**Hand-over note: gantry-mounted arc welding robot, with work table**

I visited a shop that welds furniture and gate frames from 30 mm square steel tube. Three men weld by hand and can't keep up. Several similar shops are asking, so plan on 60 stations a year.

- **Work:** two frames clamped side by side, 1,500 x 560 mm and 1,500 x 760 mm, about 15 kg each, loaded by hand. Leave 2.8 m clear between the gantry's supports.
- **Travel:** at least 4.5 m, because a second table will follow at the other end. End to end in 25 s.
- **Space:** 7.2 x 4.8 m of floor with the arm tucked in; the fence is the customer's. The structure must stay under a mezzanine at 2.2 m.
- **Arm:** 6 kg at the tool face, which is ISO 9409-1-40-4-M6. The wire tip must return within 0.5 mm.
- **Welding:** the MIG source gives 350 A at 60 % duty, has a robot interface, weighs 56 kg and measures about 300 x 690 x 450 mm. Wire is 1.2 mm on 15 kg spools of 270 mm.
- **Site:** indoors, with spatter, fume and grinding dust. The slab is up to 8 mm out of level. Their truck lifts 1.5 t.
- **Safety:** an emergency stop within reach on either side.
- **Price:** EUR 70,000 ex works, without the control cabinet. The cabinet stands outside the station and comes from our electrical side.

We are a plate and welding shop with our own machining; castings come from a jobbing foundry. Our largest mill takes pieces up to 2 m long, and sixty a year won't pay for dies or moulds.

**Design reasoning**

**What has to be reached**

Side by side, with clamps between them, the frames spread over 1.66 m. Whatever carries the arm must cover that width, run 4.5 m the other way and stay under 2.2 m.

**Move the gantry, hang the arm**

A fixed gantry with sliding tables needs about 9 m of floor for 4.5 m of stroke. We have 7.2 m, so the gantry moves. An upright arm on top of the beam would have its shoulder at 1,920 + 430 = 2,350 mm, over the limit. Hung underneath, its foot is at 1,720 and its shoulder at 1,290.

A cross slide on the beam would add an axis, a guide and a chain. I compare it with a fixed seat 740 mm left of the middle, which also keeps the leads from the left leg short. From there the far frame corner is 1,319 mm from J1 in plan, with the portal stopped by its limit switch. Links of 560 and 700 mm with a 110 mm offset give 560 + √(700² + 110²) = 1,269 mm from the shoulder. With the torch upright the wrist runs about 440 mm below the shoulder, so it reaches √(1,269² − 440²) + 160 = 1,350 mm. The fixed seat is enough, and the price aim settles it.

**A beam that is wide and flat**

The arm's foot is 300 mm square and headroom is short, so the beam is a closed box 600 wide and 170 high in 8 mm S235. It is one bent channel with a lid and six diaphragms. With 178 kg of arm and welding gear at mid-span it sags 1,746 N × 3,200³ / (48 × 210,000 × 68 × 10⁶) = 0.08 mm, ignoring the openings over the arm. The closed section also resists twist when the arm reaches out along the rails.

The legs are 6 mm boxes, 600 mm deep at the top and 840 at the foot. They stand 3,200 mm apart.

**Rails in lengths that the mill can hold**

Each bed is 5,760 mm long, in three lengths of 1,920. A 150 mm square tube carries a steel strip that is milled after welding. Rail and rack lie against the two sides of one rib, so a single setting makes them parallel. Splices with oversize holes let the seats be lined up, and M12 jack screws level the bed.

Each leg runs on one size 30 rail with two blocks 500 mm apart. A second rail per bed would add 11.4 m of guide and a second face to keep parallel. The two legs already stop the portal from rolling about its rails. The sole screws are M16 in 22 mm holes, so 3 mm each way takes up the error in the span.

**Two travel drives**

The rails are 3.6 m apart, and driving one side only would skew the portal. Each leg therefore has a 750 W servo, a 30:1 gearbox and a 50 mm pinion. Each gives 2.4 × 30 / 0.025 = 2,880 N before losses, rated 2,700 N. Two of them can accelerate about 1,200 kg at 4.5 m/s², the motors' own inertia aside. At 250 mm/s the motor turns at 2,865 rpm of its 5,000. A screw pushes each gearbox plate toward the rack to set the mesh.

**What each joint must hold**

The link masses are estimates.

- **J1** carries no weight about its axis. At full stretch the arm has about 52 kg m², so 460 N m brings it to 240°/s in 4.19 × 52 / 460 = 0.5 s, the motor's own inertia aside. The ratio is 36.75 × 79 / 25 = 116.
- **J2** is the critical joint. Level and stretched, it holds (20 × 0.28 + 25 × 0.56 + 9 × 1.12 + 2 × 1.27 + 6 × 1.36) × 9.81 = 396 N m, without the elbow's own imbalance, the feeder's bracket and the leads. The 121:1 cycloidal reducer is rated 412 N m and peaks at 1,029.
- **J3** holds (9 × 0.56 + 2 × 0.70 + 6 × 0.79) × 9.81 = 110 N m plus the elbow's own imbalance, against 167.
- **J4 and J5** are rated 17 N m. With the wrist's own weight, 6 kg may hang about 0.27 m from J5.
- **J6** gives 9 N m, or 6 kg at 0.15 m off its axis.

J1 to J3 use cycloidal reducers, whose output bearings also carry the links. J4 to J6 use strain wave units driven by belts, so their 100 W motors sit inside the elbow and forearm.

**Making sixty a year**

Portal, beds, table and stop posts are laser-cut, flame-cut or sawn S235, bent and welded. Base and turret are sand-cast iron. Upper arm, elbow and forearm are sand-cast A356, because every kilogram there loads J2. Patterns suit this volume; dies don't. The castings need draft, 3 mm of machining stock and openings for their cores. Round parts of the J4 module are turned 6061. The covers of shoulder, elbow and wrist and the pinion guards are printed in PA12, which needs no mould.

Servos, reducers, guides, racks, bearings, seals, chain and welding gear are bought.

**Leads that cross moving joints**

The source rides on a shelf outside the left leg. On the floor, its welding lead would be longer by the whole energy chain. The chain has 50 links of 67 mm and bends at R200. At the two ends of travel its straight runs are 1,361 ∓ 1,255 = 106 and 2,616 mm, so it never runs out.

Welding lead, gas hose, feeder lead and the arm's harness pass through a 38 mm bore on J1's axis. They only twist there, where an outside loop would have to wrap through 340°. The work return goes uncut to the table, so no welding current crosses a bearing. An acetal disc and insulating bushes separate the torch from the flange.

**Assembly and service**

The beds are spliced, levelled and anchored first, then fitted with rails, racks and driven feet. The portal is lowered onto the feet and screwed on from below. The arm is built on a bench, turned over and bolted under the beam; its plugs are reached by a hand hole in the lid. Spool, feeder, torch, source and chain follow, and the table and the stop posts come last. A hatch in each leg's rear wall gives access to the travel drive.

**Check against the brief**

- **Both frames in reach:** met in plan, 1,319 of 1,350 mm. Torch angles round the clamps, and in the 20° toward the table that J1 can't face, are to be tested.
- **Clamped side by side, loaded by hand:** met for the clamps, four on the narrow frame and two on the wide one. Setting 15 kg down at 395 and 440 mm is to be tried.
- **Clear opening:** met, 3,200 mm.
- **Travel and time:** met, 4,880 mm between the limit switches in about 20 s. The buffers are 5,020 mm of travel apart. At the other end J1 gets to 2,540 mm from the middle; a mirrored second table's frames would end at 2,530.
- **Floor:** met, about 6.62 x 4.28 m over chain, stop posts, leads and source, arm tucked in.
- **Height:** met, 1,927 mm over the cover's screws.
- **6 kg payload:** to be tested. At full stretch J2 has only 16 N m to spare, and the items left out of its sum can use that up. Its peak of 1,029 N m covers short spells only. But the 412 N m is the mean load for the reducer's rated life, not a limit on holding, and the 6 N m motor can hold 6 × 121 × 0.8 = 581 N m. The mean load over a welding cycle must still be checked against the 412.
- **Tool face:** met, four M6 on a 40 mm circle, 50 mm spigot, 25 mm recess and 6 mm dowel hole.
- **Return within 0.5 mm:** to be tested.
- **Welding source and spool:** met; both are carried on the machine. The shelf is 310 x 700 mm, and its two 70 x 6 mm lips see 56 × 9.81 × 158 / 9,800 = 9 MPa. The spindle takes the 270 mm spool.
- **Slab 8 mm out of level:** met. The 25 mm jack screws lift 15 mm with full thread in the 10 mm tabs.
- **Spatter, fume and dust:** to be tested. Bent covers shield the rails, but the racks lie open and need sweeping. Brushes or covers for them have still to be drawn.
- **1.5 t truck:** met by estimate; the portal with feet and drives is about 950 kg.
- **Emergency stops:** missed in front of the tables, at their rear clamps and beside the rails. There is one on the outside of each leg, but both move with the portal and can be 5 m away. So two more, in the same circuit, stand on posts past each end of the beds. Someone 0.3 m in front of the table and midway between them is √(1.40² + 0.76²) = 1.6 m from either, a step beyond arm's reach, and 2.8 m stay clear for the frames. Whoever shuts the three rear clamps from 0.3 m behind the table can be √(1.40² + 2.26²) = 2.7 m from the nearest. Beside the rails the nearest can be 2.8 m away. Before release, stops within reach of the front and rear clamps and along both rails have to join the circuit; the model still lacks them.
- **Price:** not costed; the parts list must be priced against the EUR 70,000 before release. The fixed arm seat, single rails, welded plate, sand castings and printed covers serve it.

These weak spots stay open:

- The arm's seat and the foot posts must be milled on the welded portal, which is 4.24 m wide with the source's shelf. That cut goes out to a subcontractor's floor mill.
- The arm can hit the beam, the legs, the left stop posts and itself, so the controller needs barred zones before it first runs.
- The welding leads pass the feeder by an estimated 3 mm in the worst pose, which is to be tested; they need a guide there, not yet in the model.
- The J1 and J3 stop pins and the turret's stop finger are replaced after a crash at speed, and J1's zero is then set again.

design.py (build123d, millimetres) builds the pieces and their assembly, and ends with product, the parts list, where each made piece names the folder of its shop programs. Its other words: bodies: what moves as one, the first standing still; joins: how the copies of a body hold; joints: a tree, each at 0 in the pose drawn; stops: copies that meet at the end of a range; couples: gears, screws, belts and cables; cables: drawn only; order: each copy with the way it comes from, and how far; show: about six seconds of the product at work; stands: false if it is held, hung or bolted down; mounted: what a wall, door or bench holds; yearly: how many are made in a year; spec: the ratings, loads, sizes and flows of such a product; drives: what moves each axis; tools: tool points with their payload; tolerances: datums, sizes and fits that matter, by piece. Part 1 of 6:

FILE: design.py
"""Travelling portal with an inverted six-axis arc welding arm, its rails and its table."""
import math
from bisect import bisect
from functools import cache
from itertools import accumulate
from typing import NamedTuple

from build123d import *


UP, DOWN = Location(), Rot(180, 0, 0)
PLUS_X, MINUS_X, PLUS_Y, MINUS_Y = Rot(0, 90, 0), Rot(0, -90, 0), Rot(-90, 0, 0), Rot(90, 0, 0)
LOW, HIGH = (Align.CENTER, Align.CENTER, Align.MIN), (Align.CENTER, Align.CENTER, Align.MAX)
PITCH = {3: 0.5, 4: 0.7, 5: 0.8, 6: 1, 8: 1.25, 10: 1.5, 12: 1.75, 16: 2}
CLEAR = {3: 3.4, 4: 4.5, 5: 5.5, 6: 6.6, 8: 9, 10: 11, 12: 13.5, 16: 17.5}
HEAD = {3: 5.5, 4: 7, 5: 8.5, 6: 10, 8: 13, 10: 16, 12: 18, 16: 24}
SINK = {3: 6.5, 4: 8, 5: 9.5, 6: 11, 8: 15, 10: 17.5}
PLAY = 0.04  # off the diameter of a spigot
GRIP, FLOAT = 0.01, 0.5  # a thin bearing is tight on its shaft only: its outer ring slides in an H7 seat, with room endwise
STOCK = 3  # machining allowance of the castings
HUB_BLEND, ELBOW_BLEND, NECK_BLEND, CHEEK_BLEND = 10, 12, (6, 4), 3  # where the castings' bodies meet
GASKET_T, GASKET_GAP = 1, 0.8  # as cut and as squeezed
CORD, CORD_DEPTH, CORD_ROOM = 2, 1.6, 5.5  # O-rings between faces: the groove's depth, and how much wider it is than their bore
ROOT_GAP = 0.15  # between plates that are welded
EDGE_BREAK = 0.3  # on cut edges that a hand meets


class Bolts(NamedTuple):
    """A bolt circle about Z."""
    count: int
    pcd: float
    m: int
    start: float = 0

    def at(self, z, facing=UP):
        return [Rot(0, 0, self.start + 360 * k / self.count) * Pos(self.pcd / 2, 0, z) * facing for k in range(self.count)]


class Servo(NamedTuple):
    square: float
    pilot: float
    bolts: Bolts
    flange: float
    shaft: float
    shaft_length: float
    stator: float
    brake: float
    encoder: float


class Cycloid(NamedTuple):
    """Z runs from the housing's face toward the output."""
    outside: float
    spigot: float
    spigot_length: float
    flange: float
    height: float
    output: float
    case_bolts: Bolts
    output_bolts: Bolts
    motor_z: float


def grid(xs, ys, z=0, facing=UP):
    return [Pos(x, y, z) * facing for x in xs for y in ys]


def on(frames, places):
    """Each of the places in each of the frames."""
    return [frame * place for frame in (frames if isinstance(frames, list) else [frames]) for place in places]


def spaced(count, pitch):
    return [(k - (count - 1) / 2) * pitch for k in range(count)]


# ---------------------------------------------------------------- portal
SPAN, DEPTH = 3200, 600
BEAM_Z, BEAM_H, BEAM_T, BEAM_R = 1750, 170, 8, 12
BEAM_SECTION = [(-DEPTH / 2, BEAM_Z + BEAM_H), (-DEPTH / 2, BEAM_Z), (DEPTH / 2, BEAM_Z), (DEPTH / 2, BEAM_Z + BEAM_H)]
ARM_X, ARM_Y = -740, 100
PLATE_W, PLATE_L, PLATE_T, BASE_DUCT = 450, 700, 30, 180  # the arm's plugs and the gland of the welding leads stand in the duct
SEAT_BAND, SEAT_DEPTH, PLATE_HOLES = 320, 5, grid(spaced(2, 410), spaced(2, 360))  # the arm's milled seat, and the holes that hold the plate on the mill
DIAPHRAGM_X = [-SPAN / 2 + BEAM_T / 2, ARM_X - 200, ARM_X + 200, 150, 850, SPAN / 2 - BEAM_T / 2]  # closer over the arm
DUCT_D, DUCT_Z = 80, 1820  # cable way through beam and legs
WELD_DUCT_D, WELD_DUCT_Y = 40, 150  # the welding leads have a way of their own
HAND_HOLE, HAND_COVER, HAND_BOLTS = 200, 244, Bolts(4, 222, 6, 45)  # in the beam's lid, over the plugs of the arm
LEG_W, LEG_TOP, LEG_CHAMFER, LEG_T, LEG_R = 365, 1880, 120, 6, 9
KNEE_Z, ANKLE_Z, FOOT_DEPTH, LEG_TAPER = 1460, 360, 840, 135
NOTCH_X, NOTCH_Z, SKIRT_Z, TOE_X, TOE_Z = 253, 305, 220, 292, 160
INNER_SECTION = [(0, LEG_TOP), (0, KNEE_Z), (LEG_TAPER, NOTCH_Z)]
OUTER_SECTION = [(LEG_W, SKIRT_Z), (LEG_W, LEG_TOP - LEG_CHAMFER), (LEG_W - LEG_CHAMFER, LEG_TOP), (LEG_T + ROOT_GAP, LEG_TOP)]
END_SECTION = [(FOOT_DEPTH / 2, TOE_Z), (FOOT_DEPTH / 2, ANKLE_Z), (DEPTH / 2, KNEE_Z), (DEPTH / 2, LEG_TOP)]
THIGH_Z, SHIN_Z, SOLE_T = (1500, 1730), 900, 20  # diaphragms and sole
FLARE = math.degrees(math.atan2((FOOT_DEPTH - DEPTH) / 2, KNEE_Z - ANKLE_Z))
# A leg's two end walls below the knee. The left leg is the right one turned round, so its -Y wall is its rear one.
MINUS_WALL, PLUS_WALL = Pos(0, -DEPTH / 2, KNEE_Z) * Rot(-FLARE, 0, 0) * MINUS_Y, Pos(0, DEPTH / 2, KNEE_Z) * Rot(FLARE, 0, 0) * PLUS_Y
HATCH_W, HATCH_H, HATCH_T, HATCH_LAP, HATCH_Z = 520, 220, 4, 22, 1230
HATCH_SCREWS = grid(spaced(2, HATCH_H - HATCH_LAP), spaced(3, 230))
DRIVE_HATCH_X, DRIVE_HATCH_DOWN = 247, 825  # in the rear wall of each leg, clear of the welding source
RIGHT_HATCH, LEFT_HATCH = PLUS_WALL * Pos(DRIVE_HATCH_X, DRIVE_HATCH_DOWN), MINUS_WALL * Pos(DRIVE_HATCH_X, -DRIVE_HATCH_DOWN)
SIDE_HATCH = Pos(LEG_W, 0, HATCH_Z) * PLUS_X
# Heavy-duty sockets of the sizes 24B, 10B and 16B, so that no plug fits another's socket: length of the cut-out, pitch of the screws
POWER_SOCKET, ENCODER_SOCKET, SIGNAL_SOCKET, SOCKET_W, SOCKET_BACK = (108, 130), (60, 83), (82, 103), 36, 18
MOTOR_SOCKET = SIGNAL_SOCKET  # 16B, inside the beam
CATCH_Z, LATCH_W, LATCH_T, LATCH_BARB = 11, 20, 0.8, 0.7
LEG_SOCKETS = {POWER_SOCKET: Pos(0, -140), ENCODER_SOCKET: Pos(0, -50), SIGNAL_SOCKET: Pos(0, 40)}
BASE_SOCKETS = dict(zip((MOTOR_SOCKET, ENCODER_SOCKET), grid([0], spaced(2, 104))))  # the welding leads pass between them, on J1's axis
SOCKET_SCREWS = {size: grid(spaced(2, size[1]), spaced(2, 32)) for size in LEG_SOCKETS}
GLAND, GLAND_D, GLAND_BORE, GLAND_L = Pos(LEG_W, 85, 295) * PLUS_X, 40, 33, 32  # for the welding leads, under the shelf
BOSS, BOSS_H, LUG_T, LUG_L, EARTH_BARREL, WORK_BARREL, LOCK_T = 30, 25, 3, 45, 7, 17, 1  # earth and work terminals
STOP_BUTTON = Pos(LEG_W, 0, 1600) * PLUS_X
LIGHT, LIGHT_SCREWS = Pos(195, -DEPTH / 2, 1485) * MINUS_Y, grid(spaced(2, 60), [0])
RATING_W, RATING_H, RATING_T, RATING_X, RATING_Z = 210, 125, 1, 190, 1285
RATING_AT = PLUS_WALL * Pos(RATING_X, KNEE_Z - RATING_Z)
WALL_SCREW = RATING_AT * Pos(0, 120)
BUSH_D, BEAM_BUSH = 12, Pos(ARM_X - 120, DEPTH / 2, DUCT_Z) * PLUS_Y
LIGHT_BUSH = MINUS_WALL * Pos(150, -160)
SHELF_Z, SHELF_W, SHELF_L, SHELF_LIP = 430, 310, 700, 70
SHELF_SECTION = [(SHELF_L / 2, -SHELF_LIP), (SHELF_L / 2, 0), (-SHELF_L / 2, 0), (-SHELF_L / 2, -SHELF_LIP)]
SOURCE_W, SOURCE_L, SOURCE_H, SOURCE_FOOT, SOURCE_X = 280, 620, 420, 20, 158
SOURCE_FEET = grid(spaced(2, 200), spaced(2, 500))

# ---------------------------------------------------------------- rail beds and feet; x counts from a leg's inner face
BED_L, BED_X, BED_TUBE, BED_WALL = 5760, 187, 150, 6
SECTIONS = 3  # each bed is welded and milled in lengths that fit the table of the gantry mill
SECTION_L, SECTION_Y = BED_L // SECTIONS, spaced(SECTIONS, BED_L / SECTIONS)
SPLICE_L, SPLICE_W, SPLICE_SCREWS = 300, 100, grid(spaced(2, 64), spaced(2, 240))  # joins two lengths
TAB_L, TAB_W, TAB_T, TAB_Y, ANCHOR_X = 290, 80, 10, spaced(2 * SECTIONS, SECTION_L / 2), spaced(2, 230)
JACKS = [Pos(x, y) for x, y in zip(ANCHOR_X, spaced(2, 50))]  # level the bed before it is grouted and anchored
STRIP_W, STRIP_T, RIB_H = 130, 30, 4
BED_EDGE = BED_X + BED_TUBE / 2
STRIP_Z = TAB_T + BED_TUBE + STRIP_T
RAIL_X, RAIL_L, RAIL_W, RAIL_H, RAIL_SINK = 200, 5720, 28, 26, 12  # one size 30 profile rail on each bed
RAIL_PITCH, RACK_PITCH = 80, 120  # of their screws
RAIL_SCREW_Y = spaced(BED_L // RAIL_PITCH, RAIL_PITCH)
BLOCK_Y, BLOCK_W, BLOCK_L, BLOCK_H = spaced(2, 500), 60, 97, 45
BLOCK_SCREWS = grid(spaced(2, 40), spaced(2, 40))
RACK_X, RACK_L, RACK_H, RACK_PITCH_LINE, PINION_D = 247, 5120, 24, 22, 50  # module 2, 25 teeth
RACK_SCREW_X = 8
RACK_SCREWS = grid([RACK_SCREW_X], spaced(RACK_L // RACK_PITCH, RACK_PITCH))
END_T, RACK_SINK, BLOCK_SINK, BLOCK_THREAD = 16, 7, 9, 10
COVER_T, COVER_W, COVER_TOP, COVER_COUNT = 4, 120, 300, 7  # thick enough to step on
COVER_L, COVER_X, COVER_SCREW_Z = BED_L / COVER_COUNT, BED_EDGE - STRIP_W - COVER_T, STRIP_Z - STRIP_T / 2
COVER_SECTION = [(COVER_X + COVER_W, COVER_TOP), (COVER_X, COVER_TOP), (COVER_X, STRIP_Z - STRIP_T + 6)]
COVER_Y, COVER_SCREW_Y = spaced(COVER_COUNT, COVER_L), spaced(SECTIONS, COVER_L / SECTIONS)
FOOT_X, FOOT_L, FOOT_T, FOOT_Z = (160, 356), 620, 19.6, STRIP_Z + BLOCK_H  # ground from 20
DRIVE_X = RACK_X + RACK_PITCH_LINE + PINION_D / 2
POST, POST_H, POSTS = 80, ANKLE_Z - SOLE_T - FOOT_Z - FOOT_T, grid([DRIVE_X], BLOCK_Y)
POST_SCREWS, POST_HOLE = grid([0], spaced(2, 44)), 22  # 3 of play each way takes up the error in the span
GEARBOX_H, GEARBOX_FLANGE, GEARBOX_PILOT, GEARBOX_BOLTS, GEARBOX_SHAFT = 136, 16, 70, Bolts(4, 85, 6, 45), 22
DRIVE_PLATE, DRIVE_PLATE_T, DRIVE_SCREWS, DRIVE_HOLE, MESH_PLAY = (96, 164), 16, grid(spaced(2, 50), spaced(2, 130)), 16, 3  # slides across the rack to set the mesh
PUSH_HOLE = Pos(FOOT_X[1], 0, -FOOT_T / 2) * PLUS_X
DRIVE_WASHER, SOLE_WASHER = (10.5, 25, 4), (17, 40, 6)  # DIN 7349
GUARD_D, GUARD_WALL, GUARD_EAR, GUARD_SCREWS = 66, 3.5, 4, grid([0], spaced(2, 88))  # round the pinion
BUFFER_D, BUFFER_L, BUFFER_X, BUFFER_Z = 50, 60, 200, 245
SWITCHES, SWITCH_D, SWITCH_GAP = grid([RACK_X + 18], spaced(2, 240)), 12, 2  # inductive; each loses the rack 70 before a buffer
TRAVEL = BED_L / 2 - BUFFER_L - FOOT_L / 2

# ---------------------------------------------------------------- energy chain, behind the left leg
CHAIN_R, CHAIN_PITCH, CHAIN_LINKS, CHAIN_W, CHAIN_H, CHAIN_ROOM, CHAIN_BAR = 200, 67, 50, 150, 64, (125, 42), 22
CHAIN_RUN = (CHAIN_LINKS * CHAIN_PITCH - math.pi * CHAIN_R) / 2  # each straight run at mid travel, where the two ends stand one above the other
CHAIN_FOOT_L, CHAIN_FOOT_T, CHAIN_SCREWS = 55, 4, grid(spaced(2, 96), [-42, -16])
TOW_ARM_L, TOW_ARM_SCREWS = 280, grid(spaced(2, 110), [0])
CHAIN_X, CHAIN_Y = -SPAN / 2 - 450, SHELF_L / 2 + TOW_ARM_L  # the end pivots
TROUGH_W, TROUGH_H, TROUGH_L, TROUGH_T, TROUGH_START, CLINCH_HOLE = 168, 60, 2800, 4, -130, 8.7
TROUGH_SECTION = [(-TROUGH_W / 2, TROUGH_H), (-TROUGH_W / 2, 0), (TROUGH_W / 2, 0), (TROUGH_W / 2, TROUGH_H)]
TROUGH_TAB_Y = [TROUGH_START + TROUGH_L / 2 + y for y in spaced(3, SECTION_L / 2)]
TOW_Z, TOW_SCREW_Z = TAB_T + TROUGH_T + 2 * CHAIN_R, SHELF_Z - SHELF_LIP + 16
TOW_ARM_SECTION = [(0, 0), (-TOW_ARM_L, 0), (-TOW_ARM_L, SHELF_Z - SHELF_LIP - TOW_Z)]
TOW_AT = Pos(-CHAIN_X - SPAN / 2 - LEG_W, -SHELF_L / 2, TOW_SCREW_Z - SHELF_Z) * MINUS_Y  # the tow arm's seat on the shelf's rear lip
TOW_CLAMP_AT, TOW_L, TOW_H, TOW_SCREWS = Pos(0, -95), 30, 50, grid(spaced(2, 132), [0])  # a clamp grips the leads before each end of the chain
TRAILING_D = {"work": WORK_BARREL, "bottle": 10, "mains": 17, "feedback": 12, "power": 20, "signals": 12}
TRAILING_X = dict(zip(TRAILING_D, spaced(len(TRAILING_D), 20)))

# ---------------------------------------------------------------- table and fixtures
TABLE_X, TABLE_Y, TABLE_L, TABLE_W, TABLE_Z = -143, -1590, 2400, 900, 370
TABLE_TUBE, TABLE_WALL, TABLE_LEG, TABLE_SHOE, GUSSET_W, GUSSET_H = 70, 4, 235, 16, 100, 150
TABLE_RAIL_Y, TABLE_END_X = spaced(2, TABLE_W - TABLE_TUBE), spaced(2, TABLE_L - TABLE_TUBE)
TABLE_CROSS_X = [TABLE_END_X[0], -700, -110, 560, TABLE_END_X[1]]
SEAT_L, SEAT_W, LOW_SEAT, HIGH_SEAT = 110, 50, 25, 70
WORK_TUBE, WORK_L, NARROW_WORK, WIDE_WORK = 30, 1500, 560, 760
NARROW_AT, WIDE_AT = (-672, -125), (328, -190)
WORK_CROSS_Y = spaced(2, 340) + spaced(2, 1100) + spaced(2, WORK_L - 40)
CLAMP_REACH, CLAMP_SCREWS = 65, grid(spaced(2, 20), spaced(2, 32))
PIN_D, PIN_L, PIN_DEPTH, REST_L, END_STOP = 12, 40, 16, 80, 20  # each frame is pushed against two pins and an end stop
PIN_AT = Pos(CLAMP_REACH - (WORK_TUBE + PIN_D) / 2, 0)
# Fixed emergency stops, on posts past both ends of the beds and beside the legs' way; x counts from a leg's inner face
STOP_POST_X, STOP_POST_Y, STOP_POST_L = -80, spaced(2, 6200), 1100
STOP_BOX_AT, STOP_BOX_H, STOP_BOX_SCREWS = Pos(-TABLE_TUBE / 2, 0, STOP_POST_L / 2 - 90) * MINUS_X, 54, grid(spaced(2, 84), [0])

# ---------------------------------------------------------------- arm: links and pose
SHOULDER_X, SHOULDER_Z, UPPER_ARM, ELBOW_OFFSET, FOREARM, WRIST = 160, 430, 560, 110, 700, 90
POSE = {"J1": 130, "J2": -65, "J3": 65, "J4": 0, "J5": -90, "J6": 0}  # from the upright arm with a level forearm
LIMITS = {"J1": (-170, 170), "J2": (-90, 155), "J3": (-169, 78), "J4": (-155, 155), "J5": (-134, 137), "J6": (-220, 220)}

J1_SERVO = Servo(110, 95, Bolts(4, 130, 8, 45), 12, 19, 40, 120, 45, 30)
J2_SERVO = J1_SERVO._replace(stator=135)
MID_SERVO = Servo(80, 70, Bolts(4, 90, 6, 45), 8, 19, 35, 100, 40, 30)
SMALL_SERVO = Servo(40, 30, Bolts(2, 46, 4, 45), 5, 8, 22, 52, 27, 21)
KEY_W, KEY_TOP, SHAFT_COLLAR, FLAT = 6, 12, 8, 0.5  # DIN 6885 key 6 x 6 on the 19 shafts; the 8 shafts have a flat
MOTOR_SEAL = (25, 40, 7)  # the J1 motor stands shaft up under its grease room

# Mastering. A 5 mm key drops into two notches when J2, J3 or J4 is at zero, and a pin into two holes when J1 is at zero or J5 at -90.
# J6 is set by the tool flange's dowel against the wrist body's flat side.
NOTCH_W, NOTCH_L, NOTCH_DEPTH, J1_PIN_D, J5_PIN_D, J5_PIN_AT = 5, 20, 4, 6, 5, 31
SMALL_DOWEL, SMALL_DOWEL_L, SMALL_DOWEL_DEPTH = 5, 12, 7
DOWEL_SLOT_L = 6  # a dowel that only clocks a piece stands in a slot, which points at the fit that centres it
# End stops. Buffers are met 1 degree past J1's limits, and 2 to 5 degrees past those of J2 and J3: diameter, length, thread, its length.
J1_BUFFER, J2_BACK_BUFFER, J2_FRONT_BUFFER, J3_BUFFER = (26, 25, 16, 20), (32, 58, 10, 15), (32, 15, 10, 15), (26, 44, 16, 20)
# The buffers of J1 and J3 are met from the side, so each is a sleeve on a steel pin. Its thread ends in a DIN 76-B relief
STOP_PIN_D, STOP_COLLAR_T, STOP_SPANNER = 20, 6, 22
RELIEF_D, RELIEF_W, RELIEF_R, RELIEF_ANGLE = 13, 5, 1, 30
STOP_Z, STOP_FLAT, FINGER_X, FINGER_T, FINGER_TIP, FINGER_ROOT, FINGER_Z = 179, 125, -134, 16, 16, 84, 285
FINGER_NECK, FINGER_SCREWS = 8, grid([0], spaced(2, 60))
# Two dowels take the finger's load at the stop, and keep its mastering hole in place on the turret
FINGER_DOWEL_D, FINGER_DOWEL_L, FINGER_DOWELS = 12, 28, on(FINGER_SCREWS, [Pos(-18, 0)])

# base
BASE_FOOT, BASE_FOOT_T, BASE_D, BASE_WALL, BASE_H, BASE_ROOF = 300, 25, 255, 12, 193, 170
BASE_BOLTS, BASE_DOWELS, DOWEL_D = grid(spaced(2, 250), spaced(2, 250)), grid([70], spaced(2, 272)), 10
BOX_W, BOX_H, BOX_OUT, BOX_WINDOW, BOX_COVER, BOX_COVER_T, BOX_MID = 176, 90, 296, (50, 128), (78, 164), 2, 45
BOX_SCREWS = grid(spaced(2, 65), spaced(3, 74))
BOARD_W, BOARD_L, BOARD_T, BOARD_LIFT, BOARD_SCREWS = 44, 116, 1.6, 6, grid(spaced(2, 36), spaced(2, 108))
BOARD_PLUGS, BOARD_INLET, BOARD_PLUG_H = grid([-11], spaced(6, 14)), Pos(11, -37), 12
JUNCTION_BOX, JUNCTION_SCREWS = Pos(-180, 285, -SEAT_DEPTH), grid([0], spaced(2, 96))
CONNECTOR_D, CONNECTOR_W, CONNECTOR_T, CONNECTOR_Z, CONNECTOR_SCREWS = 258, 164, 4, 12, grid(spaced(2, 240), spaced(2, 48))  # let into the foot

# J1: hollow cycloidal reducer of the RV-100C size
J1_Z, J1_OUTSIDE, J1_SPIGOT, J1_CARRIER, J1_SLEEVE, J1_HOLLOW = 190, 250, 199, 176, 71, 48
TURRET_Z, TURRET_DECK, GEAR_Z, GEAR_W = 250, 312, 266, 14
J1_CARRIER_BOLTS, J1_CASE_BOLTS, J1_GEAR_BOLTS = Bolts(8, 140, 12, 22.5), Bolts(12, 226, 10, 15), Bolts(6, 60, 5)
MODULE, PINION_TEETH, WHEEL_TEETH, BACKLASH = 1.5, 25, 79, 0.08
J1_MOTOR_X = -MODULE * (PINION_TEETH + WHEEL_TEETH) / 2
GEAR_BEARING, GEAR_BEARING_Z, TUBE_SEAL = (80, 100, 10), 282, (44, 58, 7)
GEAR_JOURNAL, GEAR_SEAT = GEAR_BEARING[0] + GRIP, GEAR_BEARING[1]
CARRIER_RING, DUST_RING_T = 80, 3
TUBE_D, TUBE_BORE, TUBE_FLANGE, TUBE_BOLTS = 44, 38, 72, Bolts(3, 60, 4)
J1_GREASE, DECK_EDGE = grid([10], spaced(2, 156), TURRET_DECK), -12  # grease inlet and drain
VENT_R, VENT_Z, VENT_ANGLE, VENT_D, VENT_L, PINION_BORE = 32, 180, 45, 5, 104, 42  # air and old grease leave at the top, through the base's roof

# J2 and J3: cycloidal reducers of the RV-40E and RV-20E sizes
HUB_SEAT, SHOULDER_FACE, ELBOW_FACE, MOTOR_FACE = 92, 52, 60, 62  # from the arm's middle plane
ADAPTER_D, ADAPTER_T, ADAPTER_SPIGOT, ADAPTER_BOLTS = 186, 14, 152, Bolts(6, 170, 6)
J2_GEAR = Cycloid(190, 160, 36, 24, HUB_SEAT - SHOULDER_FACE, 140, Bolts(16, 175, 8), Bolts(6, 90, 12), -SHOULDER_FACE - MOTOR_FACE - ADAPTER_T)
J3_GEAR = Cycloid(145, 124, 32, 20, HUB_SEAT - ELBOW_FACE, 105, Bolts(16, 135, 6), Bolts(6, 66, 10), -ELBOW_FACE - MOTOR_FACE)
INPUT_SEAL, INPUT_TIP, GREASE_GAP, OUTPUT_RING = (35, 50, 8), -12, 4, 44
WASHERS = {10: (10.5, 20, 2), 12: (13, 24, 2.5)}  # ISO 7089, under the output screws
SHOULDER_R, ELBOW_R = 108, 85
# rows of a sculpted body: place along it, from and to across it, from and to along the pull, fullness, parting
NECK_ROWS = [(285, 14, 112, -46, 54, 3, 0), (315, 26, 138, -48, 56, 3.5, 0), (360, 46, 200, -48, 57, 4, 0), (400, 60, 236, -47, 56, 4, 0), (440, 70, 246, -46, 55, 4, 0)]
UPPER_PARTING, UPPER_OUT, HUB_FLOOR, UPPER_WALL = 112, 150, 118, 8
UPPER_ROWS = [(x, z0, z1, 80, out, 4, UPPER_PARTING) for x, z0, z1, out in
              [(30, -95, 94, 144), (110, -102, 78, 146), (200, -112, 44, 147), (300, -116, 24, 146), (400, -102, 30, 145), (480, -80, 54, 144), (545, -72, 72, 143)]]
UPPER_ROOM, HUB_WALL = (82, 494), 6  # the hollow's ends wrap round both hubs, so that the wall stays even there
UPPER_WINDOWS, WINDOW_D = [(160, -25), (290, -40)], 44  # the elbow's tail swings past both
HUBS = [(0, SHOULDER_R, SHOULDER_FACE + 3, J2_GEAR), (UPPER_ARM, ELBOW_R, ELBOW_FACE + 6, J3_GEAR)]  # place, radius, skirt's edge, reducer
CAP_H, CAP_SEAT, PORT_BOSS_D, PORT_RECESS_D, PORT_RECESS = 10, 5, 24, 46, 5
ELBOW_WALL, ELBOW_NOSE, COLLAR_D = 8, 260, 106
ELBOW_ROWS = [(x, z0, z1, -half, half, n, 0) for x, z0, z1, half, n in
              [(-180, 116, 168, 42, 3), (-140, 88, 170, 50, 3.5), (-85, 44, 171, 55, 3.5), (0, 0, 171, 56, 3.5), (100, -24, 170, 56, 3.5),
               (170, -2, 168, 56, 3.5), (215, 22, 166, 55, 3), (242, 44, 164, 54, 2.4), (ELBOW_NOSE + STOCK, 57, 163, 53, 2)]]
SERVICE_PAD, SERVICE_AT, SERVICE_WINDOW, SERVICE_WINDOW_AT = (148, 116), (151, 90), (128, 50), (150, 67)
SERVICE_H, HARNESS_HOLE, HARNESS_D = 16, Pos(-105, -122), 24
GROMMET_Y, GROMMET_BORE = (44, 55), 14
FIXTURE_HOLES = [Pos(HARNESS_HOLE.position.X, -52, -HARNESS_HOLE.position.Y) * MINUS_Y, Pos(110, 55, 70) * PLUS_Y]  # hold the casting on the mill, then plugged
SERVICE_SCREWS = [Pos(x, z) for x, z in [(100, 37), (150, 37), (88, 136), (180, 141)]]
FEEDER_BOLTS, FEEDER_Z, BRACKET_T = [Rot(0, 0, a) * Pos(0, -66) for a in (-35, 0, 35)], -100, 5
FEEDER_SECTION = [(MOTOR_FACE, -44), (MOTOR_FACE, FEEDER_Z), (MOTOR_FACE + 108, FEEDER_Z)]
FEEDER_L, FEEDER_W, FEEDER_H, FEEDER_AT = 190, 120, 105, (-35, 110)
FEEDER_FEET, FEEDER_PAD_W, FEEDER_PAD_T = grid(spaced(2, 150), [-15, 40]), 94, 3  # the live feeder stands on an insulating pad
SPOOL_X, SPOOL_Z, SPOOL_Y, SPOOL_D, SPOOL_W, SPINDLE_D = -80, 520, 180, 270, 103, 50
SPOOL_BRACKET_T, SPOOL_BRACKET_R = 10, 12
SPOOL_SECTION = [(78, TURRET_DECK), (156, TURRET_DECK), (156, SPOOL_Z + 45)]
SPOOL_BOLTS, SPINDLE_BOLTS = grid([-56, -30], [94]), Bolts(3, 66, 6, 90)
WIRE_GUIDE_SECTION, WIRE_GUIDE_W, WIRE_GUIDE_SCREWS = [(-56, 0), (0, 0), (0, 90)], 25, grid([-44, -24], [0])  # holds the conduit's end
WIRE_INLET_L = 24
LEAD_SECTION, LEAD_BRACKET_T, LEAD_BRACKET_R, LEAD_BRACKET_Y = [(-96, TURRET_DECK), (-40, TURRET_DECK), (-40, TURRET_DECK - 84)], 8, 12, (-228, -164, -57)  # holds the welding leads
LEAD_BOLTS = [Pos(-84, -68), Pos(-68, -84)]
LEAD_CLIP_AT, CLIP_BORE, CLIP_W, CLIP_T, CLIP_REACH = Pos(8, 0, FINGER_T) * Rot(0, 0, -20), 36, 20, 1.5, 34  # on the stop finger; leads them round the J1 motor
CLIP_EYE = Pos(CLIP_REACH, 0, CLIP_BORE / 2 + CLIP_T) * MINUS_Y

# J4: Z runs forward from the elbow's nose inside
J4_SPIGOT, J4_BEARING, J4_BEARING_Z, J4_SEAL = 84, (50, 80, 13), 18, (60, 72, 7)
J4_RING_Z, J4_RING_T, J4_BACK, J4_PILOT, J4_OUTPUT, J4_SHAFT, J4_HOLLOW = 31, 9, -6, 64, 56, 25, 19
J4_RING_BOLTS, J4_CASE_BOLTS, J4_OUTPUT_BOLTS, FOREARM_BOLTS = Bolts(8, 94, 4, 22.5), Bolts(8, 73, 3), Bolts(6, 36, 4), Bolts(6, 84, 5, 30)
WAIST_D, WAIST_Z, SLEEVE_END, SLEEVE_SPIGOT, SLEEVE_FLOOR, SLEEVE_SEAT = 70, (42, 85), 118, 60, 48, 101  # the forearm's screws are reached in the waist
SLEEVE_DOWEL, J4_NOTCH_R = Pos(FOREARM_BOLTS.pcd / 2, 0), COLLAR_D / 2 - 3
NIP = 0.4  # left open beside the crossed roller bearing, so that the screws clamp its rings
GUIDE_D, GUIDE_BORE, GUIDE_FLANGE_T, GUIDE_END = 17.5, 15, 2, -58
TORCH_CABLE_D, TORCH_CABLE_R = 22, 80
J4_MOTOR_X, J4_CENTRES, BELT_OFFSET, J4_BRACKET_T = 200, 43, 13, 6
J4_BRACKET_SCREWS = grid([J4_MOTOR_X - 6], [104, 122])
BELT_PITCH, BELT_W, BELT_T, SMALL_PULLEY, LARGE_PULLEY, TEETH_W, PULLEY_BOSS = 3, 9, 1.2, 24, 40, 9.5, 8  # HTD 3M

# forearm and wrist
FOREARM_START, CHEEK_R, CHEEK_START, FORK_ROOT, FORK_GAP, CHEEK_FACE = ELBOW_NOSE + SLEEVE_END, 55, 535, 605, 40, 58
FOREARM_ROWS = [(x, -high, high, -wide, wide, n, 0) for x, high, wide, n in
                [(FOREARM_START - STOCK, 53, 53, 2), (410, 54, 54, 2), (450, 51, 50, 2.1), (500, 56, 52, 2.5), (550, 60, 54, 2.6), (FORK_ROOT + 10, 59, 54, 2.6)]]
FOREARM_WALL, FORK_HOLE, MOTOR_WINDOW = 8, 50, (44, 46)
J5_MOTOR_X, J6_MOTOR_X, MOTOR_PLATE, MOTOR_PLATE_T = 574, 529, (42, 70), 4
MOTOR_PLATE_SCREWS = grid(spaced(2, 22), spaced(2, 59))
COVER_SCREW_R, WRIST_COVER_SEAT, WRIST_COVER_H, PRINT_WALL = 47.5, 8.5, 26, 3
WRIST_COVER_SCREWS = [Pos(x, 0) * Rot(0, 0, side * angle) * Pos(COVER_SCREW_R, 0) for x, angle in [(CHEEK_START, 135), ((CHEEK_START + FOREARM) / 2, 90), (FOREARM, 45)] for side in (1, -1)]
BELT_Y = CHEEK_FACE + BELT_OFFSET
WRIST_R, WRIST_SIDE, WRIST_BARREL, WRIST_BLOCK, WRIST_FACE, WRIST_BORE, WRIST_WALL = 38, 37, 72, 36, 58, 38, 27
J5_OUTPUT, J5_SEAT, J5_PILOT, J5_PAD, J5_FLANGE = 44, 34, 60, 52, 79  # size 17 strain wave unit
J5_CASE_BOLTS, J5_OUTPUT_BOLTS = Bolts(8, 70, 4, 22.5), Bolts(6, 27, 4)
WRIST_BEARING, WRIST_BEARING_Z, SHAFT_BEARING, TRUNNION_BOLTS, TRUNNION_FACE = (55, 72, 9), 43, (8, 19, 6), Bolts(4, 47, 4, 45), 56
WRIST_JOURNAL, WRIST_SEAT = WRIST_BEARING[0] + GRIP, WRIST_BEARING[1]
MITRE_MODULE, MITRE_TEETH, MITRE_BACK, MITRE_SCREW_Z = 1.25, 24, 24, 20
J6_PILOT, J6_OUTPUT, J6_SEAT, J6_FLANGE_T = 56, 46, 79, 7  # size 14 strain wave unit
J6_CASE_BOLTS, J6_OUTPUT_BOLTS = Bolts(8, 64, 3, 22.5), Bolts(4, 37, 5).at(0)[1:]
FLANGE_D, FLANGE_PILOT, FLANGE_RECESS, FLANGE_BOLTS, FLANGE_DOWEL = 56, 50, 25, Bolts(4, 40, 6, 45), Pos(20, 0)  # ISO 9409-1-40-4-M6
INSULATOR_T, INSULATOR_SPIGOT, HOLDER_T, TORCH_OFFSET, TORCH_SHANK, TORCH_LEAN = 4, 3, 12, 109, 36, 13
BUSH_SLEEVE, BUSH_FLANGE, BUSH_T, BUSH_HOLE = 7.8, 12, 1.5, 8  # insulating bushes
# The clamp stands on a post, so that the cable enters 140 from J5 and has room to bend past the forearm as J6 turns
STALK_X, STALK_T, STALK_W, EYE_D, EYE_H, EYE_EAR, EYE_SLIT = 75, 18, 44, 56, 26, 28, 3
STALK_SCREWS, STALK_DOWELS, TORCH_PIN = grid([STALK_X], spaced(2, 14)), grid([STALK_X], spaced(2, 33)), Pos(0, 23)
TORCH_BACK, TORCH_SEAT, TORCH_COLLAR, TORCH_BODY_L, TORCH_TIP = 46, 82, 88, 74, 304

# ---------------------------------------------------------------- frames
LEGS = [Pos(SPAN / 2, 0, 0), Rot(0, 0, 180) * Pos(SPAN / 2, 0, 0)]
RIGHT, LEFT = LEGS
TABLE = Pos(TABLE_X, TABLE_Y, TABLE_Z)
BASE = Pos(ARM_X, ARM_Y, BEAM_Z - PLATE_T) * Rot(0, 0, 90) * DOWN
TURRET = BASE * Rot(0, 0, POSE["J1"])
UPPER = TURRET * Pos(SHOULDER_X, 0, SHOULDER_Z) * Rot(0, POSE["J2"] - 90, 0)
ELBOW = UPPER * Pos(UPPER_ARM, 0, 0) * Rot(0, POSE["J3"] + 90, 0)
FORE = ELBOW * Pos(0, 0, ELBOW_OFFSET) * Rot(POSE["J4"], 0, 0)
HAND = FORE * Pos(FOREARM, 0, 0) * Rot(0, POSE["J5"], 0)
# within their links, each with Z along a shaft
J1_MOTOR_AT = Pos(J1_MOTOR_X, 0, TURRET_DECK) * DOWN
J2_AT = Pos(SHOULDER_X, -SHOULDER_FACE, SHOULDER_Z) * MINUS_Y
ADAPTER_AT = Pos(SHOULDER_X, MOTOR_FACE, SHOULDER_Z) * PLUS_Y
J3_AT = Pos(0, -ELBOW_FACE, 0) * MINUS_Y
J2_VENT = Pos(SHOULDER_X + SHOULDER_R - 0.5, J2_GEAR.spigot_length + 0.5 - SHOULDER_FACE, SHOULDER_Z) * PLUS_X  # the old grease leaves here
J3_VENT = Pos(0, J3_GEAR.spigot_length + 0.5 - ELBOW_FACE, 2 - ELBOW_R) * DOWN
FEEDER_SIDE = Pos(0, MOTOR_FACE, 0) * PLUS_Y * Rot(0, 0, 180)
J4_AT = Pos(ELBOW_NOSE, 0, ELBOW_OFFSET) * PLUS_X
J4_MOTOR_AT = Pos(J4_MOTOR_X, 0, ELBOW_OFFSET - J4_CENTRES) * PLUS_X
CHEEKS = [Pos(0, -CHEEK_FACE, 0) * MINUS_Y, Pos(0, CHEEK_FACE, 0) * PLUS_Y]
WRIST_MOTORS_AT = [CHEEKS[0] * Pos(J5_MOTOR_X, 0), CHEEKS[1] * Pos(J6_MOTOR_X, 0)]
BOX_FRONT = Pos(-BOX_OUT, 0, BOX_MID) * MINUS_X
SPINDLE_AT = Pos(SPOOL_X, SPOOL_SECTION[1][0], SPOOL_Z) * PLUS_Y
WIRE_GUIDE_AT, WIRE_INLET = SPINDLE_AT * Rot(0, 0, -20) * Pos(0, SPOOL_D / 2 + 19), Pos(-BRACKET_T, 0, SPOOL_Y + SPOOL_W // 2 - SPOOL_SECTION[1][0]) * MINUS_X
LEAD_GLAND_AT = Pos(LEAD_SECTION[1][0] + LEAD_BRACKET_T, sum(LEAD_BRACKET_Y[:2]) / 2, TURRET_DECK - 52) * PLUS_X
CONNECTORS_AT = Pos(0, 0, CONNECTOR_Z) * DOWN * Rot(0, 0, -90)
J1_VENT = Rot(0, 0, VENT_ANGLE) * Pos(BASE_D / 2 - 1, 0, VENT_Z) * PLUS_X
J1_STOP, J1_PIN, FINGER_AT = Pos(STOP_FLAT, 0, STOP_Z) * PLUS_X, Pos(-BASE_D / 2, 0, STOP_Z) * MINUS_X, Pos(FINGER_X, 0, FINGER_Z) * MINUS_X
J2_STOPS = [Pos(-30, -98, TURRET_DECK), Rot(0, 0, -45) * Pos(BASE_D / 2, 0, FINGER_Z + 1) * PLUS_X]
J3_STOP = J3_AT * Rot(0, 0, 52) * Pos(100, 0)
J2_NOTCH, J3_NOTCH = J2_AT * Pos(J2_GEAR.outside / 2 + 2, 0), J3_AT * Rot(0, 0, 180) * Pos(J3_GEAR.outside / 2 + 2, 0)
ARM_NOTCHES = [Pos(x, -skirt, 0) * PLUS_Y * Rot(0, 0, angle) * Pos(radius - 14, 0) for (x, radius, skirt, _), angle in zip(HUBS, (90, -90))]
J4_NOTCH, J5_PIN = Rot(0, 0, -90) * Pos(J4_NOTCH_R, 0), CHEEKS[1] * Pos(FOREARM - J5_PIN_AT, -J5_PIN_AT)


# ================================================================ sketches and cutters
def profile(*points):
    """The half section (radius, z) of a round body."""
    with BuildSketch(Plane.XZ) as half:
        Polygon(*points, align=None)
    return half.sketch


def stepped(start, outside, inside=(), edge=0.5):
    """A half section from z = start: (diameter, up to z) for the outside and for the bore. Corners that stand out are chamfered."""
    def side(steps):
        return [(d / 2, z) for (d, end), begin in zip(steps, [start] + [s[1] for s in steps]) for z in (begin, end)]
    corners = side(outside) + side(inside or [(0, outside[-1][1])])[::-1]
    points = []
    for a, b, c in zip(corners[-1:] + corners, corners, corners[1:] + corners[:1]):
        back, ahead = Vector(a) - Vector(b), Vector(c) - Vector(b)
        if edge and b[0] and ahead.cross(back).Z > 0 and min(back.length, ahead.length) > 2.5 * edge:
            points += [tuple(Vector(b) + way.normalized() * edge)[:2] for way in (back, ahead)]
        else:
            points.append(b)
    return profile(*points)


@cache
def bore(*steps, lead=0.5):
    """A cutter that goes down from z = 0 in steps of (diameter, depth), with a lead-in at its mouth."""
    points = [(0, 0), (steps[0][0] / 2 + lead, 0)] + [(steps[0][0] / 2, -lead)] * bool(lead)
    for (d, depth), below in zip(steps, [*steps[1:], (0,)]):
        points += [(d / 2, -depth), (below[0] / 2, -depth)]
    with BuildPart() as cutter:
        revolve(profile(*points), Axis.Z)
    return cutter.part


def hole(d, depth):
    return bore((d, depth), lead=0)


def tapped(m, depth):
    """A blind thread, and the core hole that runs on under it."""
    return bore((m, depth), (round(m - PITCH[m], 1), depth + math.ceil(2 * PITCH[m])), lead=0)


def counterbored(m, sink, depth):
    return bore((SINK[m], sink), (CLEAR[m], depth), lead=0)


def grease_port(depth):
    """An M8 thread in a cast face, and the way on to the grease room. It starts 5 above the face."""
    return bore((8, 17), (6.8, depth + 5), lead=0)


def notch():
    """A mastering notch that runs out along +X."""
    with BuildPart() as cutter:
        with BuildSketch():
            with Locations((NOTCH_L / 2, 0)):
                SlotOverall(NOTCH_L, NOTCH_W)
        extrude(amount=-NOTCH_DEPTH)
    return cutter.part


def slot(length, width, depth):
    """A cutter with round ends that lies along X and goes down from z = 0."""
    with BuildPart() as cutter:
        with BuildSketch():
            SlotOverall(length, width)
        extrude(amount=-depth)
    return cutter.part


def cut(cutter, places):
    with Locations(*places):
        add(cutter, mode=Mode.SUBTRACT)


def face_off(place):
    """Takes away the stock that stands above a face."""
    with Locations(place):
        Box(2000, 2000, 10, align=LOW, mode=Mode.SUBTRACT)


def cut_edges(plate, thickness):
    """The square edges that the cut leaves round a plate's outline, on both its sides."""
    sides = {}
    for face in plate.faces():
        for edge in face.edges():
            sides.setdefault(edge, []).append(face.normal_at(edge @ 0.5))
    return [edge for edge, normals in sides.items() if abs(normals[0].dot(normals[-1])) < 0.5 and not edge.is_closed and abs(edge.length - thickness) > 0.1]


def folded(points, thickness, radius, plane):
    """The section of a bent sheet. It lies to the left of the points, and radius is the bends' inner radius."""
    corners = [Vector(p) for p in points]
    ways = [(b - a).normalized() for a, b in zip(corners, corners[1:])]
    left = [Vector(-w.Y, w.X) for w in ways]
    with BuildSketch(plane) as sheet:
        with BuildLine():
            ends = [corners[0], corners[0] + left[0] * thickness]
            Line(*ends)
            for corner, a, b, normal in zip(corners[1:], ways, ways[1:], left):
                turn = math.copysign(a.get_angle(b), a.cross(b).Z)
                reach = radius + thickness if turn > 0 else -radius
                begin = corner - a * abs(reach * math.tan(math.radians(turn / 2)))
                centre = begin + normal * reach
                for k, start in enumerate((begin, begin + normal * thickness)):
                    arc = [centre + (start - centre).rotate(Axis.Z, turn * part) for part in (0, 0.5, 1)]
                    Line(ends[k], start)
                    ThreePointArc(*arc)
                    ends[k] = arc[2]
            Polyline(ends[0], corners[-1], corners[-1] + left[-1] * thickness, ends[1])
        make_face()
    return sheet.sketch


def involute(radius, pitch_radius):
    """By how much a 20 degree flank has turned in between the pitch circle and radius, in radians."""
    base = pitch_radius * math.cos(math.radians(20))
    inv = [math.tan(a) - a for a in (math.acos(min(base / r, 1)) for r in (radius, pitch_radius))]
    return inv[0] - inv[1]


def spur_gear(teeth, z):
    """The outline of a spur gear with a tooth on +X."""
    pitch_radius = MODULE * teeth / 2
    radii = [pitch_radius + MODULE * h for h in (-1.25, -0.7, 0, 0.5, 1)]
    half = (math.pi * MODULE / 2 - BACKLASH) / 2 / pitch_radius

    def flank(tooth, side):
        angles = [2 * math.pi * tooth / teeth + side * (half - involute(r, pitch_radius)) for r in radii]
        return [(r * math.cos(a), r * math.sin(a)) for r, a in zip(radii, angles)]
    edges = []
    for k in range(teeth):
        rising, falling = flank(k, -1), flank(k, 1)[::-1]
        edges += [Edge.make_spline([Vector(p) for p in rising]), Edge.make_line(rising[-1], falling[0]),
                  Edge.make_spline([Vector(p) for p in falling]), Edge.make_line(falling[-1], flank(k + 1, -1)[0])]
    return Face(Wire(edges)).moved(Pos(0, 0, z))


def section(x, y0, y1, z0, z1, n, mid):
    """The outline across X at x; n is 2 for an ellipse and more for a fuller one. Both halves lean in from the parting, mid."""
    y, half, edges = (y0 + y1) / 2, (y1 - y0) / 2, []
    for high in (z1 - mid, z0 - mid):
        lean = math.tan(math.radians(1.5)) * abs(high)
        turns = [k * math.pi / 400 for k in range(401)]
        rise = [abs(math.sin(t)) ** (2 / n) if 0 < k < 400 else 0 for k, t in enumerate(turns)]
        fine = [Vector(x, y + (half - lean * r) * math.copysign(abs(math.cos(t)) ** (2 / n), math.cos(t)), mid + high * r) for t, r in zip(turns, rise)]
        run = [0, *accumulate((b - a).length for a, b in zip(fine, fine[1:]))]
        spots = [(bisect(run, s := run[-1] * k / 12) - 1, s) for k in range(1, 12)]
        points = [fine[0], *(fine[i] + (fine[i + 1] - fine[i]) * ((s - run[i]) / (run[i + 1] - run[i])) for i, s in spots), fine[-1]]
        ways = [Vector(0, -lean, way * high).normalized() * (run[-1] / 12) for way in (1, -1)]
        edges.append(Edge.make_spline(points, ways, parameters=list(range(13)), scale=False))
    return Wire(edges)

def row_at(rows, x):
    """The row at x, on curves that pass through the given rows and never overshoot them."""
    rates = [[(v - u) / (b[0] - a[0]) for u, v in zip(a, b)] for a, b in zip(rows, rows[1:])]
    slopes = [rates[0], *([2 * p * q / (p + q) if p * q > 0 else 0 for p, q in zip(a, b)] for a, b in zip(rates, rates[1:])), rates[-1]]
    k = min(max(bisect([r[0] for r in rows], x) - 1, 0), len(rows) - 2)
    h = rows[k + 1][0] - rows[k][0]
    t = (x - rows[k][0]) / h
    return [(1 + 2 * t) * (1 - t) ** 2 * a + t * (1 - t) ** 2 * h * p + t * t * (3 - 2 * t) * b + t * t * (t - 1) * h * q
            for a, b, p, q in zip(rows[k], rows[k + 1], slopes[k], slopes[k + 1])]


def sculpted(rows, plane, wall=0, between=None, tail=0):
    """A smooth body along the plane's X through the rows, or with wall the room inside it. tail rounds its first end over that length."""
    start, end = between or (rows[0][0], rows[-1][0])
    count = max(round((end - start - tail) / 18), 8)
    places = [start + tail * (1 - math.cos(math.radians(a))) for a in (12, 28, 45, 60, 75) if tail]
    places += [start + tail + (end - start - tail) * k / count for k in range(count + 1)]
    wires = []
    for x in places:
        row, ahead = row_at(rows, x), row_at(rows, x + 1)
        sides = [row[i] + wall * math.hypot(1, ahead[i] - row[i]) * (1 if i % 2 else -1) for i in range(1, 5)]
        full = math.sqrt(1 - (1 - min((x - start) / tail, 1)) ** 2) if tail else 1
        centres = [(sides[0] + sides[1]) / 2] * 2 + [row[6]] * 2
        wires.append(plane * section(x, *(c + (s - c) * full for s, c in zip(sides, centres)), *row[5:]))
    return Solid.make_loft(wires)


@cache
def barrel(radius, low, high, parting=0, edge=6):
    """A cast boss about Z with round edges and draft both ways from its parting."""
    slope = math.tan(math.radians(2))
    with BuildPart() as boss:
        with BuildSketch(Plane.XZ) as half:
            Polygon((0, low), (radius - slope * (parting - low), low), (radius, parting), (radius - slope * (high - parting), high), (0, high), align=None)
            fillet([v for v in half.vertices() if v.X > 1 and abs(v.Y - parting) > 0.1], edge)
        revolve(axis=Axis.Z)
    return boss.part


@cache
def cast_pocket(d, depth):
    """What the sand leaves of a bore that goes down from z = 0: stock on wall and floor, draft and a round corner."""
    with BuildPart() as pocket:
        with BuildSketch(Plane.XZ) as half:
            Polygon((0, 8), (d / 2 - STOCK, 8), (d / 2 - STOCK - 0.04 * depth, STOCK - depth), (0, STOCK - depth), align=None)
            fillet([v for v in half.vertices() if v.X > 1 and v.Y < 0], 5)
        revolve(axis=Axis.Z)
    return pocket.part


def leg_inside(z):
    """The room in a leg at height z: the inner wall's x, and half the depth."""
    fall = max(KNEE_Z - z, 0)
    lean, flare = LEG_TAPER / (KNEE_Z - NOTCH_Z), (FOOT_DEPTH - DEPTH) / 2 / (KNEE_Z - ANKLE_Z)
    return fall * lean + LEG_T + ROOT_GAP, min(DEPTH / 2 + fall * flare, FOOT_DEPTH / 2) - LEG_T - ROOT_GAP


def side_wall_outline():
    """What the end walls leave for a leg's inner and outer walls."""
    edge = [(leg_inside(z)[1], z) for z in (0, ANKLE_Z, KNEE_Z, LEG_TOP + 10)]
    with BuildSketch(Plane.YZ.offset(-10)) as outline:
        Polygon(*edge, *[(-y, z) for y, z in edge[::-1]], align=None)
    return outline.sketch


# ================================================================ portal
def make_beam_channel():
    with BuildPart() as part:
        extrude(folded(BEAM_SECTION, BEAM_T, BEAM_R, Plane.YZ), SPAN / 2, both=True)
        chamfer(cut_edges(part, BEAM_T), EDGE_BREAK)
        cut(hole(BASE_DUCT, BEAM_T), [Pos(ARM_X, ARM_Y, BEAM_Z + BEAM_T)])
        cut(hole(BUSH_D, BEAM_T), [BEAM_BUSH])
    return part.part


def make_beam_lid():
    with BuildPart() as part:
        with BuildSketch():
            Rectangle(SPAN, DEPTH - 2 * BEAM_T)
            with Locations((ARM_X, ARM_Y)):
                Circle(HAND_HOLE / 2, mode=Mode.SUBTRACT)
        extrude(amount=BEAM_T)
        chamfer(cut_edges(part, BEAM_T), EDGE_BREAK)
        cut(hole(6, BEAM_T), on(Pos(ARM_X, ARM_Y), HAND_BOLTS.at(BEAM_T)))
    return part.part


def make_beam_cover():
    with BuildPart() as part:
        Cylinder(HAND_COVER / 2, HATCH_T, align=LOW)
        cut(hole(CLEAR[6], HATCH_T), HAND_BOLTS.at(HATCH_T))
    return part.part


def make_beam_diaphragm():
    with BuildPart() as part:
        with BuildSketch() as plate:
            Rectangle(DEPTH - 2 * BEAM_T, BEAM_H - 2 * BEAM_T)
            chamfer(plate.vertices().group_by(Axis.Y)[0], BEAM_R + 2)
            with Locations((0, DUCT_Z - BEAM_Z - BEAM_H / 2)):
                Circle(DUCT_D / 2, mode=Mode.SUBTRACT)
                with GridLocations(2 * WELD_DUCT_Y, 1, 2, 1):
                    Circle(WELD_DUCT_D / 2, mode=Mode.SUBTRACT)
        extrude(amount=BEAM_T)
    return part.part


def make_arm_plate():
    """Z = 0 is the face that the arm's foot is bolted to; it is milled flat after welding."""
    with BuildPart() as part:
        with BuildSketch(Plane.XY.offset(-SEAT_DEPTH)):
            RectangleRounded(PLATE_W, PLATE_L, 25)
            Circle(BASE_DUCT / 2, mode=Mode.SUBTRACT)
        extrude(amount=PLATE_T + SEAT_DEPTH)
        Box(SEAT_BAND, PLATE_L, SEAT_DEPTH, align=HIGH, mode=Mode.SUBTRACT)
        seat_corners = part.edges().filter_by(Axis.Y).filter_by_position(Axis.Z, -1, 1)
        chamfer([edge for edge in cut_edges(part, PLATE_T + SEAT_DEPTH) if edge not in seat_corners], EDGE_BREAK)
        cut(hole(CLEAR[8], PLATE_T + SEAT_DEPTH), on(Pos(0, 0, PLATE_T), PLATE_HOLES))
        cut(hole(16, PLATE_T), on(Rot(0, 0, 90) * DOWN, BASE_BOLTS))
        cut(hole(DOWEL_D, PLATE_T), on(Rot(0, 0, 90) * DOWN, BASE_DOWELS))
        cut(tapped(5, 14), on(JUNCTION_BOX * DOWN, JUNCTION_SCREWS))
    return part.part


def make_leg_inner_wall():
    with BuildPart() as part:
        extrude(folded(INNER_SECTION, LEG_T, LEG_R, Plane.XZ), FOOT_DEPTH / 2, both=True)
        extrude(side_wall_outline(), LEG_W, dir=(1, 0, 0), mode=Mode.INTERSECT)
        cut(hole(DUCT_D, LEG_T), [Pos(0, 0, DUCT_Z) * MINUS_X])
        cut(hole(WELD_DUCT_D, LEG_T), grid([0], spaced(2, 2 * WELD_DUCT_Y), DUCT_Z, MINUS_X))
    return part.part


def hatch_opening():
    with BuildPart() as cutter:
        with BuildSketch():
            RectangleRounded(HATCH_H - 2 * HATCH_LAP, HATCH_W - 2 * HATCH_LAP, 20)
            with Locations(*HATCH_SCREWS):
                Circle(6 / 2)
        extrude(amount=-LEG_T)
    return cutter.part


def make_leg_outer_wall():
    with BuildPart() as part:
        extrude(folded(OUTER_SECTION, LEG_T, LEG_R, Plane.XZ), FOOT_DEPTH / 2, both=True)
        extrude(side_wall_outline(), LEG_W + 20, dir=(1, 0, 0), mode=Mode.INTERSECT)
        chamfer(cut_edges(part, LEG_T), EDGE_BREAK)
        cut(hatch_opening(), [SIDE_HATCH])
        cut(hole(12, LEG_T), [Pos(LEG_W, 0, FOOT_Z + FOOT_T / 2) * PLUS_X])  # for the key of the mesh screw
        cut(hole(22.5, LEG_T), [STOP_BUTTON])
        cut(hole(GLAND_D + 0.4, LEG_T), [GLAND])
    return part.part


@cache
def leg_end_wall():
    """On a leg's +Y side. Its notch clears the rail cover, and its toe hides the pinion."""
    with BuildPart() as part:
        extrude(folded(END_SECTION, LEG_T, LEG_R, Plane.YZ), LEG_W + 10, both=True)
        with BuildSketch(Plane.XZ) as outline:
            Polygon(*INNER_SECTION, (NOTCH_X, NOTCH_Z), (NOTCH_X, SKIRT_Z), (TOE_X, SKIRT_Z), (TOE_X, TOE_Z), (LEG_W, TOE_Z), *OUTER_SECTION[1:3], align=None)
            fillet(outline.vertices().sort_by_distance((LEG_W, TOE_Z))[0], SKIRT_Z - TOE_Z)
            fillet([outline.vertices().sort_by_distance(corner)[0] for corner in (INNER_SECTION[1], *OUTER_SECTION[1:3])], LEG_R + LEG_T)
        extrude(amount=FOOT_DEPTH, both=True, mode=Mode.INTERSECT)
        chamfer(cut_edges(part, LEG_T), EDGE_BREAK)
    return part.part


def make_leg_front_wall():
    """Of the right leg."""
    with BuildPart() as part:
        add(leg_end_wall())
        mirror(about=Plane.XZ, mode=Mode.REPLACE)
        cut(hole(5, LEG_T), on(LIGHT, LIGHT_SCREWS))
        cut(hole(BUSH_D, LEG_T), [LIGHT_BUSH])
    return part.part


def make_leg_rear_wall():
    """Of the right leg."""
    with BuildPart() as part:
        add(leg_end_wall())
        cut(hatch_opening(), [RIGHT_HATCH])
    return part.part


def make_left_front_wall():
    with BuildPart() as part:
        add(leg_end_wall())
        cut(hole(6, LEG_T), [WALL_SCREW])
    return part.part


def make_left_rear_wall():
    with BuildPart() as part:
        add(leg_end_wall())
        mirror(about=Plane.XZ, mode=Mode.REPLACE)
        cut(hole(BUSH_D, LEG_T), [LIGHT_BUSH])  # for the source's interface lead
        cut(hatch_opening(), [LEFT_HATCH])
    return part.part


def leg_diaphragm(z):
    inner, half = leg_inside(z)[0], leg_inside(z + LEG_T)[1]
    with BuildPart() as part:
        with BuildSketch() as plate:
            with Locations((inner, 0)):
                Rectangle(LEG_W - LEG_T - inner, 2 * half, align=(Align.MIN, Align.CENTER))
            chamfer(plate.vertices(), 15)
            with Locations((LEG_W / 2 + 30, 0)):
                SlotOverall(360, 160, rotation=90, mode=Mode.SUBTRACT)
        extrude(amount=LEG_T)
    return part.part


def make_thigh_diaphragm():
    return leg_diaphragm(THIGH_Z[0])


def make_shin_diaphragm():
    return leg_diaphragm(SHIN_Z)


def make_leg_sole():
    inner, half = leg_inside(ANKLE_Z - SOLE_T)
    with BuildPart() as part:
        with BuildSketch():
            with Locations((inner, 0)):
                Rectangle(LEG_W - LEG_T - inner, 2 * half, align=(Align.MIN, Align.CENTER))
            with Locations((LEG_W - LEG_T, 0)):
                RectangleRounded(240, 300, 15, mode=Mode.SUBTRACT)  # round the travel drive and its switches
        extrude(amount=SOLE_T)
    return part.part


@cache
def make_hatch():
    with BuildPart() as part:
        with BuildSketch():
            RectangleRounded(HATCH_H, HATCH_W, 12)
            with Locations(*HATCH_SCREWS):
                Circle(CLEAR[6] / 2, mode=Mode.SUBTRACT)
        extrude(amount=HATCH_T)
        chamfer(cut_edges(part, HATCH_T), EDGE_BREAK)
    return part.part


def socket_openings(sockets):
    with BuildSketch() as openings:
        for size, place in sockets.items():
            with Locations(place):
                RectangleRounded(size[0], SOCKET_W, 3)
                with Locations(*SOCKET_SCREWS[size]):
                    Circle(4 / 2)
    return openings.sketch


def make_plug_hatch():
    """The controller's trailing cables end here."""
    with BuildPart() as part:
        add(make_hatch())
        extrude(socket_openings(LEG_SOCKETS), HATCH_T, mode=Mode.SUBTRACT)
    return part.part


def make_rating_plate():
    with BuildPart() as part:
        with BuildSketch():
            RectangleRounded(RATING_W, RATING_H, 4)
        extrude(amount=RATING_T)
        chamfer(cut_edges(part, RATING_T), EDGE_BREAK)
    return part.part


def make_terminal_boss():
    """Welded on by a side; its top, Z = 0, stays bare for a cable lug."""
    with BuildPart() as part:
        Box(BOSS, BOSS, BOSS_H, align=HIGH)
        cut(hole(10, BOSS_H), [UP])
    return part.part


def make_source_shelf():
    with BuildPart() as part:
        extrude(folded(SHELF_SECTION, LEG_T, LEG_R, Plane.YZ), SHELF_W, dir=(1, 0, 0))
        chamfer(cut_edges(part, LEG_T), EDGE_BREAK)
        cut(hole(CLEAR[8], LEG_T), on(Pos(SOURCE_X, 0), SOURCE_FEET))
        cut(hole(8, LEG_T), on(TOW_AT, TOW_ARM_SCREWS))
    return part.part


def make_tow_arm():
    """Carries the chain's moving end and its clamp on its top, Z = 0."""
    with BuildPart() as part:
        extrude(folded(TOW_ARM_SECTION, LEG_T, LEG_R, Plane.YZ), CHAIN_W / 2, both=True)
        cut(hole(CLEAR[8], LEG_T), on(Pos(0, -TOW_ARM_L, TOW_SCREW_Z - TOW_Z) * MINUS_Y, TOW_ARM_SCREWS))
        cut(hole(6, LEG_T), CHAIN_SCREWS + on(TOW_CLAMP_AT, TOW_SCREWS))
    return part.part


# ================================================================ rail beds and feet
def square_tube(size, wall, length):
    with BuildPart() as part:
        with BuildSketch():
            RectangleRounded(size, size, 2 * wall)
            RectangleRounded(size - 2 * wall, size - 2 * wall, wall, mode=Mode.SUBTRACT)
        extrude(amount=length / 2, both=True)
    return part.part


def make_bed_tube():
    with BuildPart() as part:
        with Locations(PLUS_Y):
            add(square_tube(BED_TUBE, BED_WALL, SECTION_L))
        cut(hole(10, BED_WALL), [p for p in on(grid([BED_TUBE / 2], spaced(2, SECTION_L), 0, PLUS_X), SPLICE_SCREWS) if abs(p.position.Y) < SECTION_L / 2])
    return part.part


def make_bed_splice():
    with BuildPart() as part:
        with BuildSketch():
            RectangleRounded(SPLICE_W, SPLICE_L, 5)
            with Locations(*SPLICE_SCREWS):
                Circle(CLEAR[12] / 2, mode=Mode.SUBTRACT)  # with play, to line the seats up
        extrude(amount=TAB_T)
    return part.part
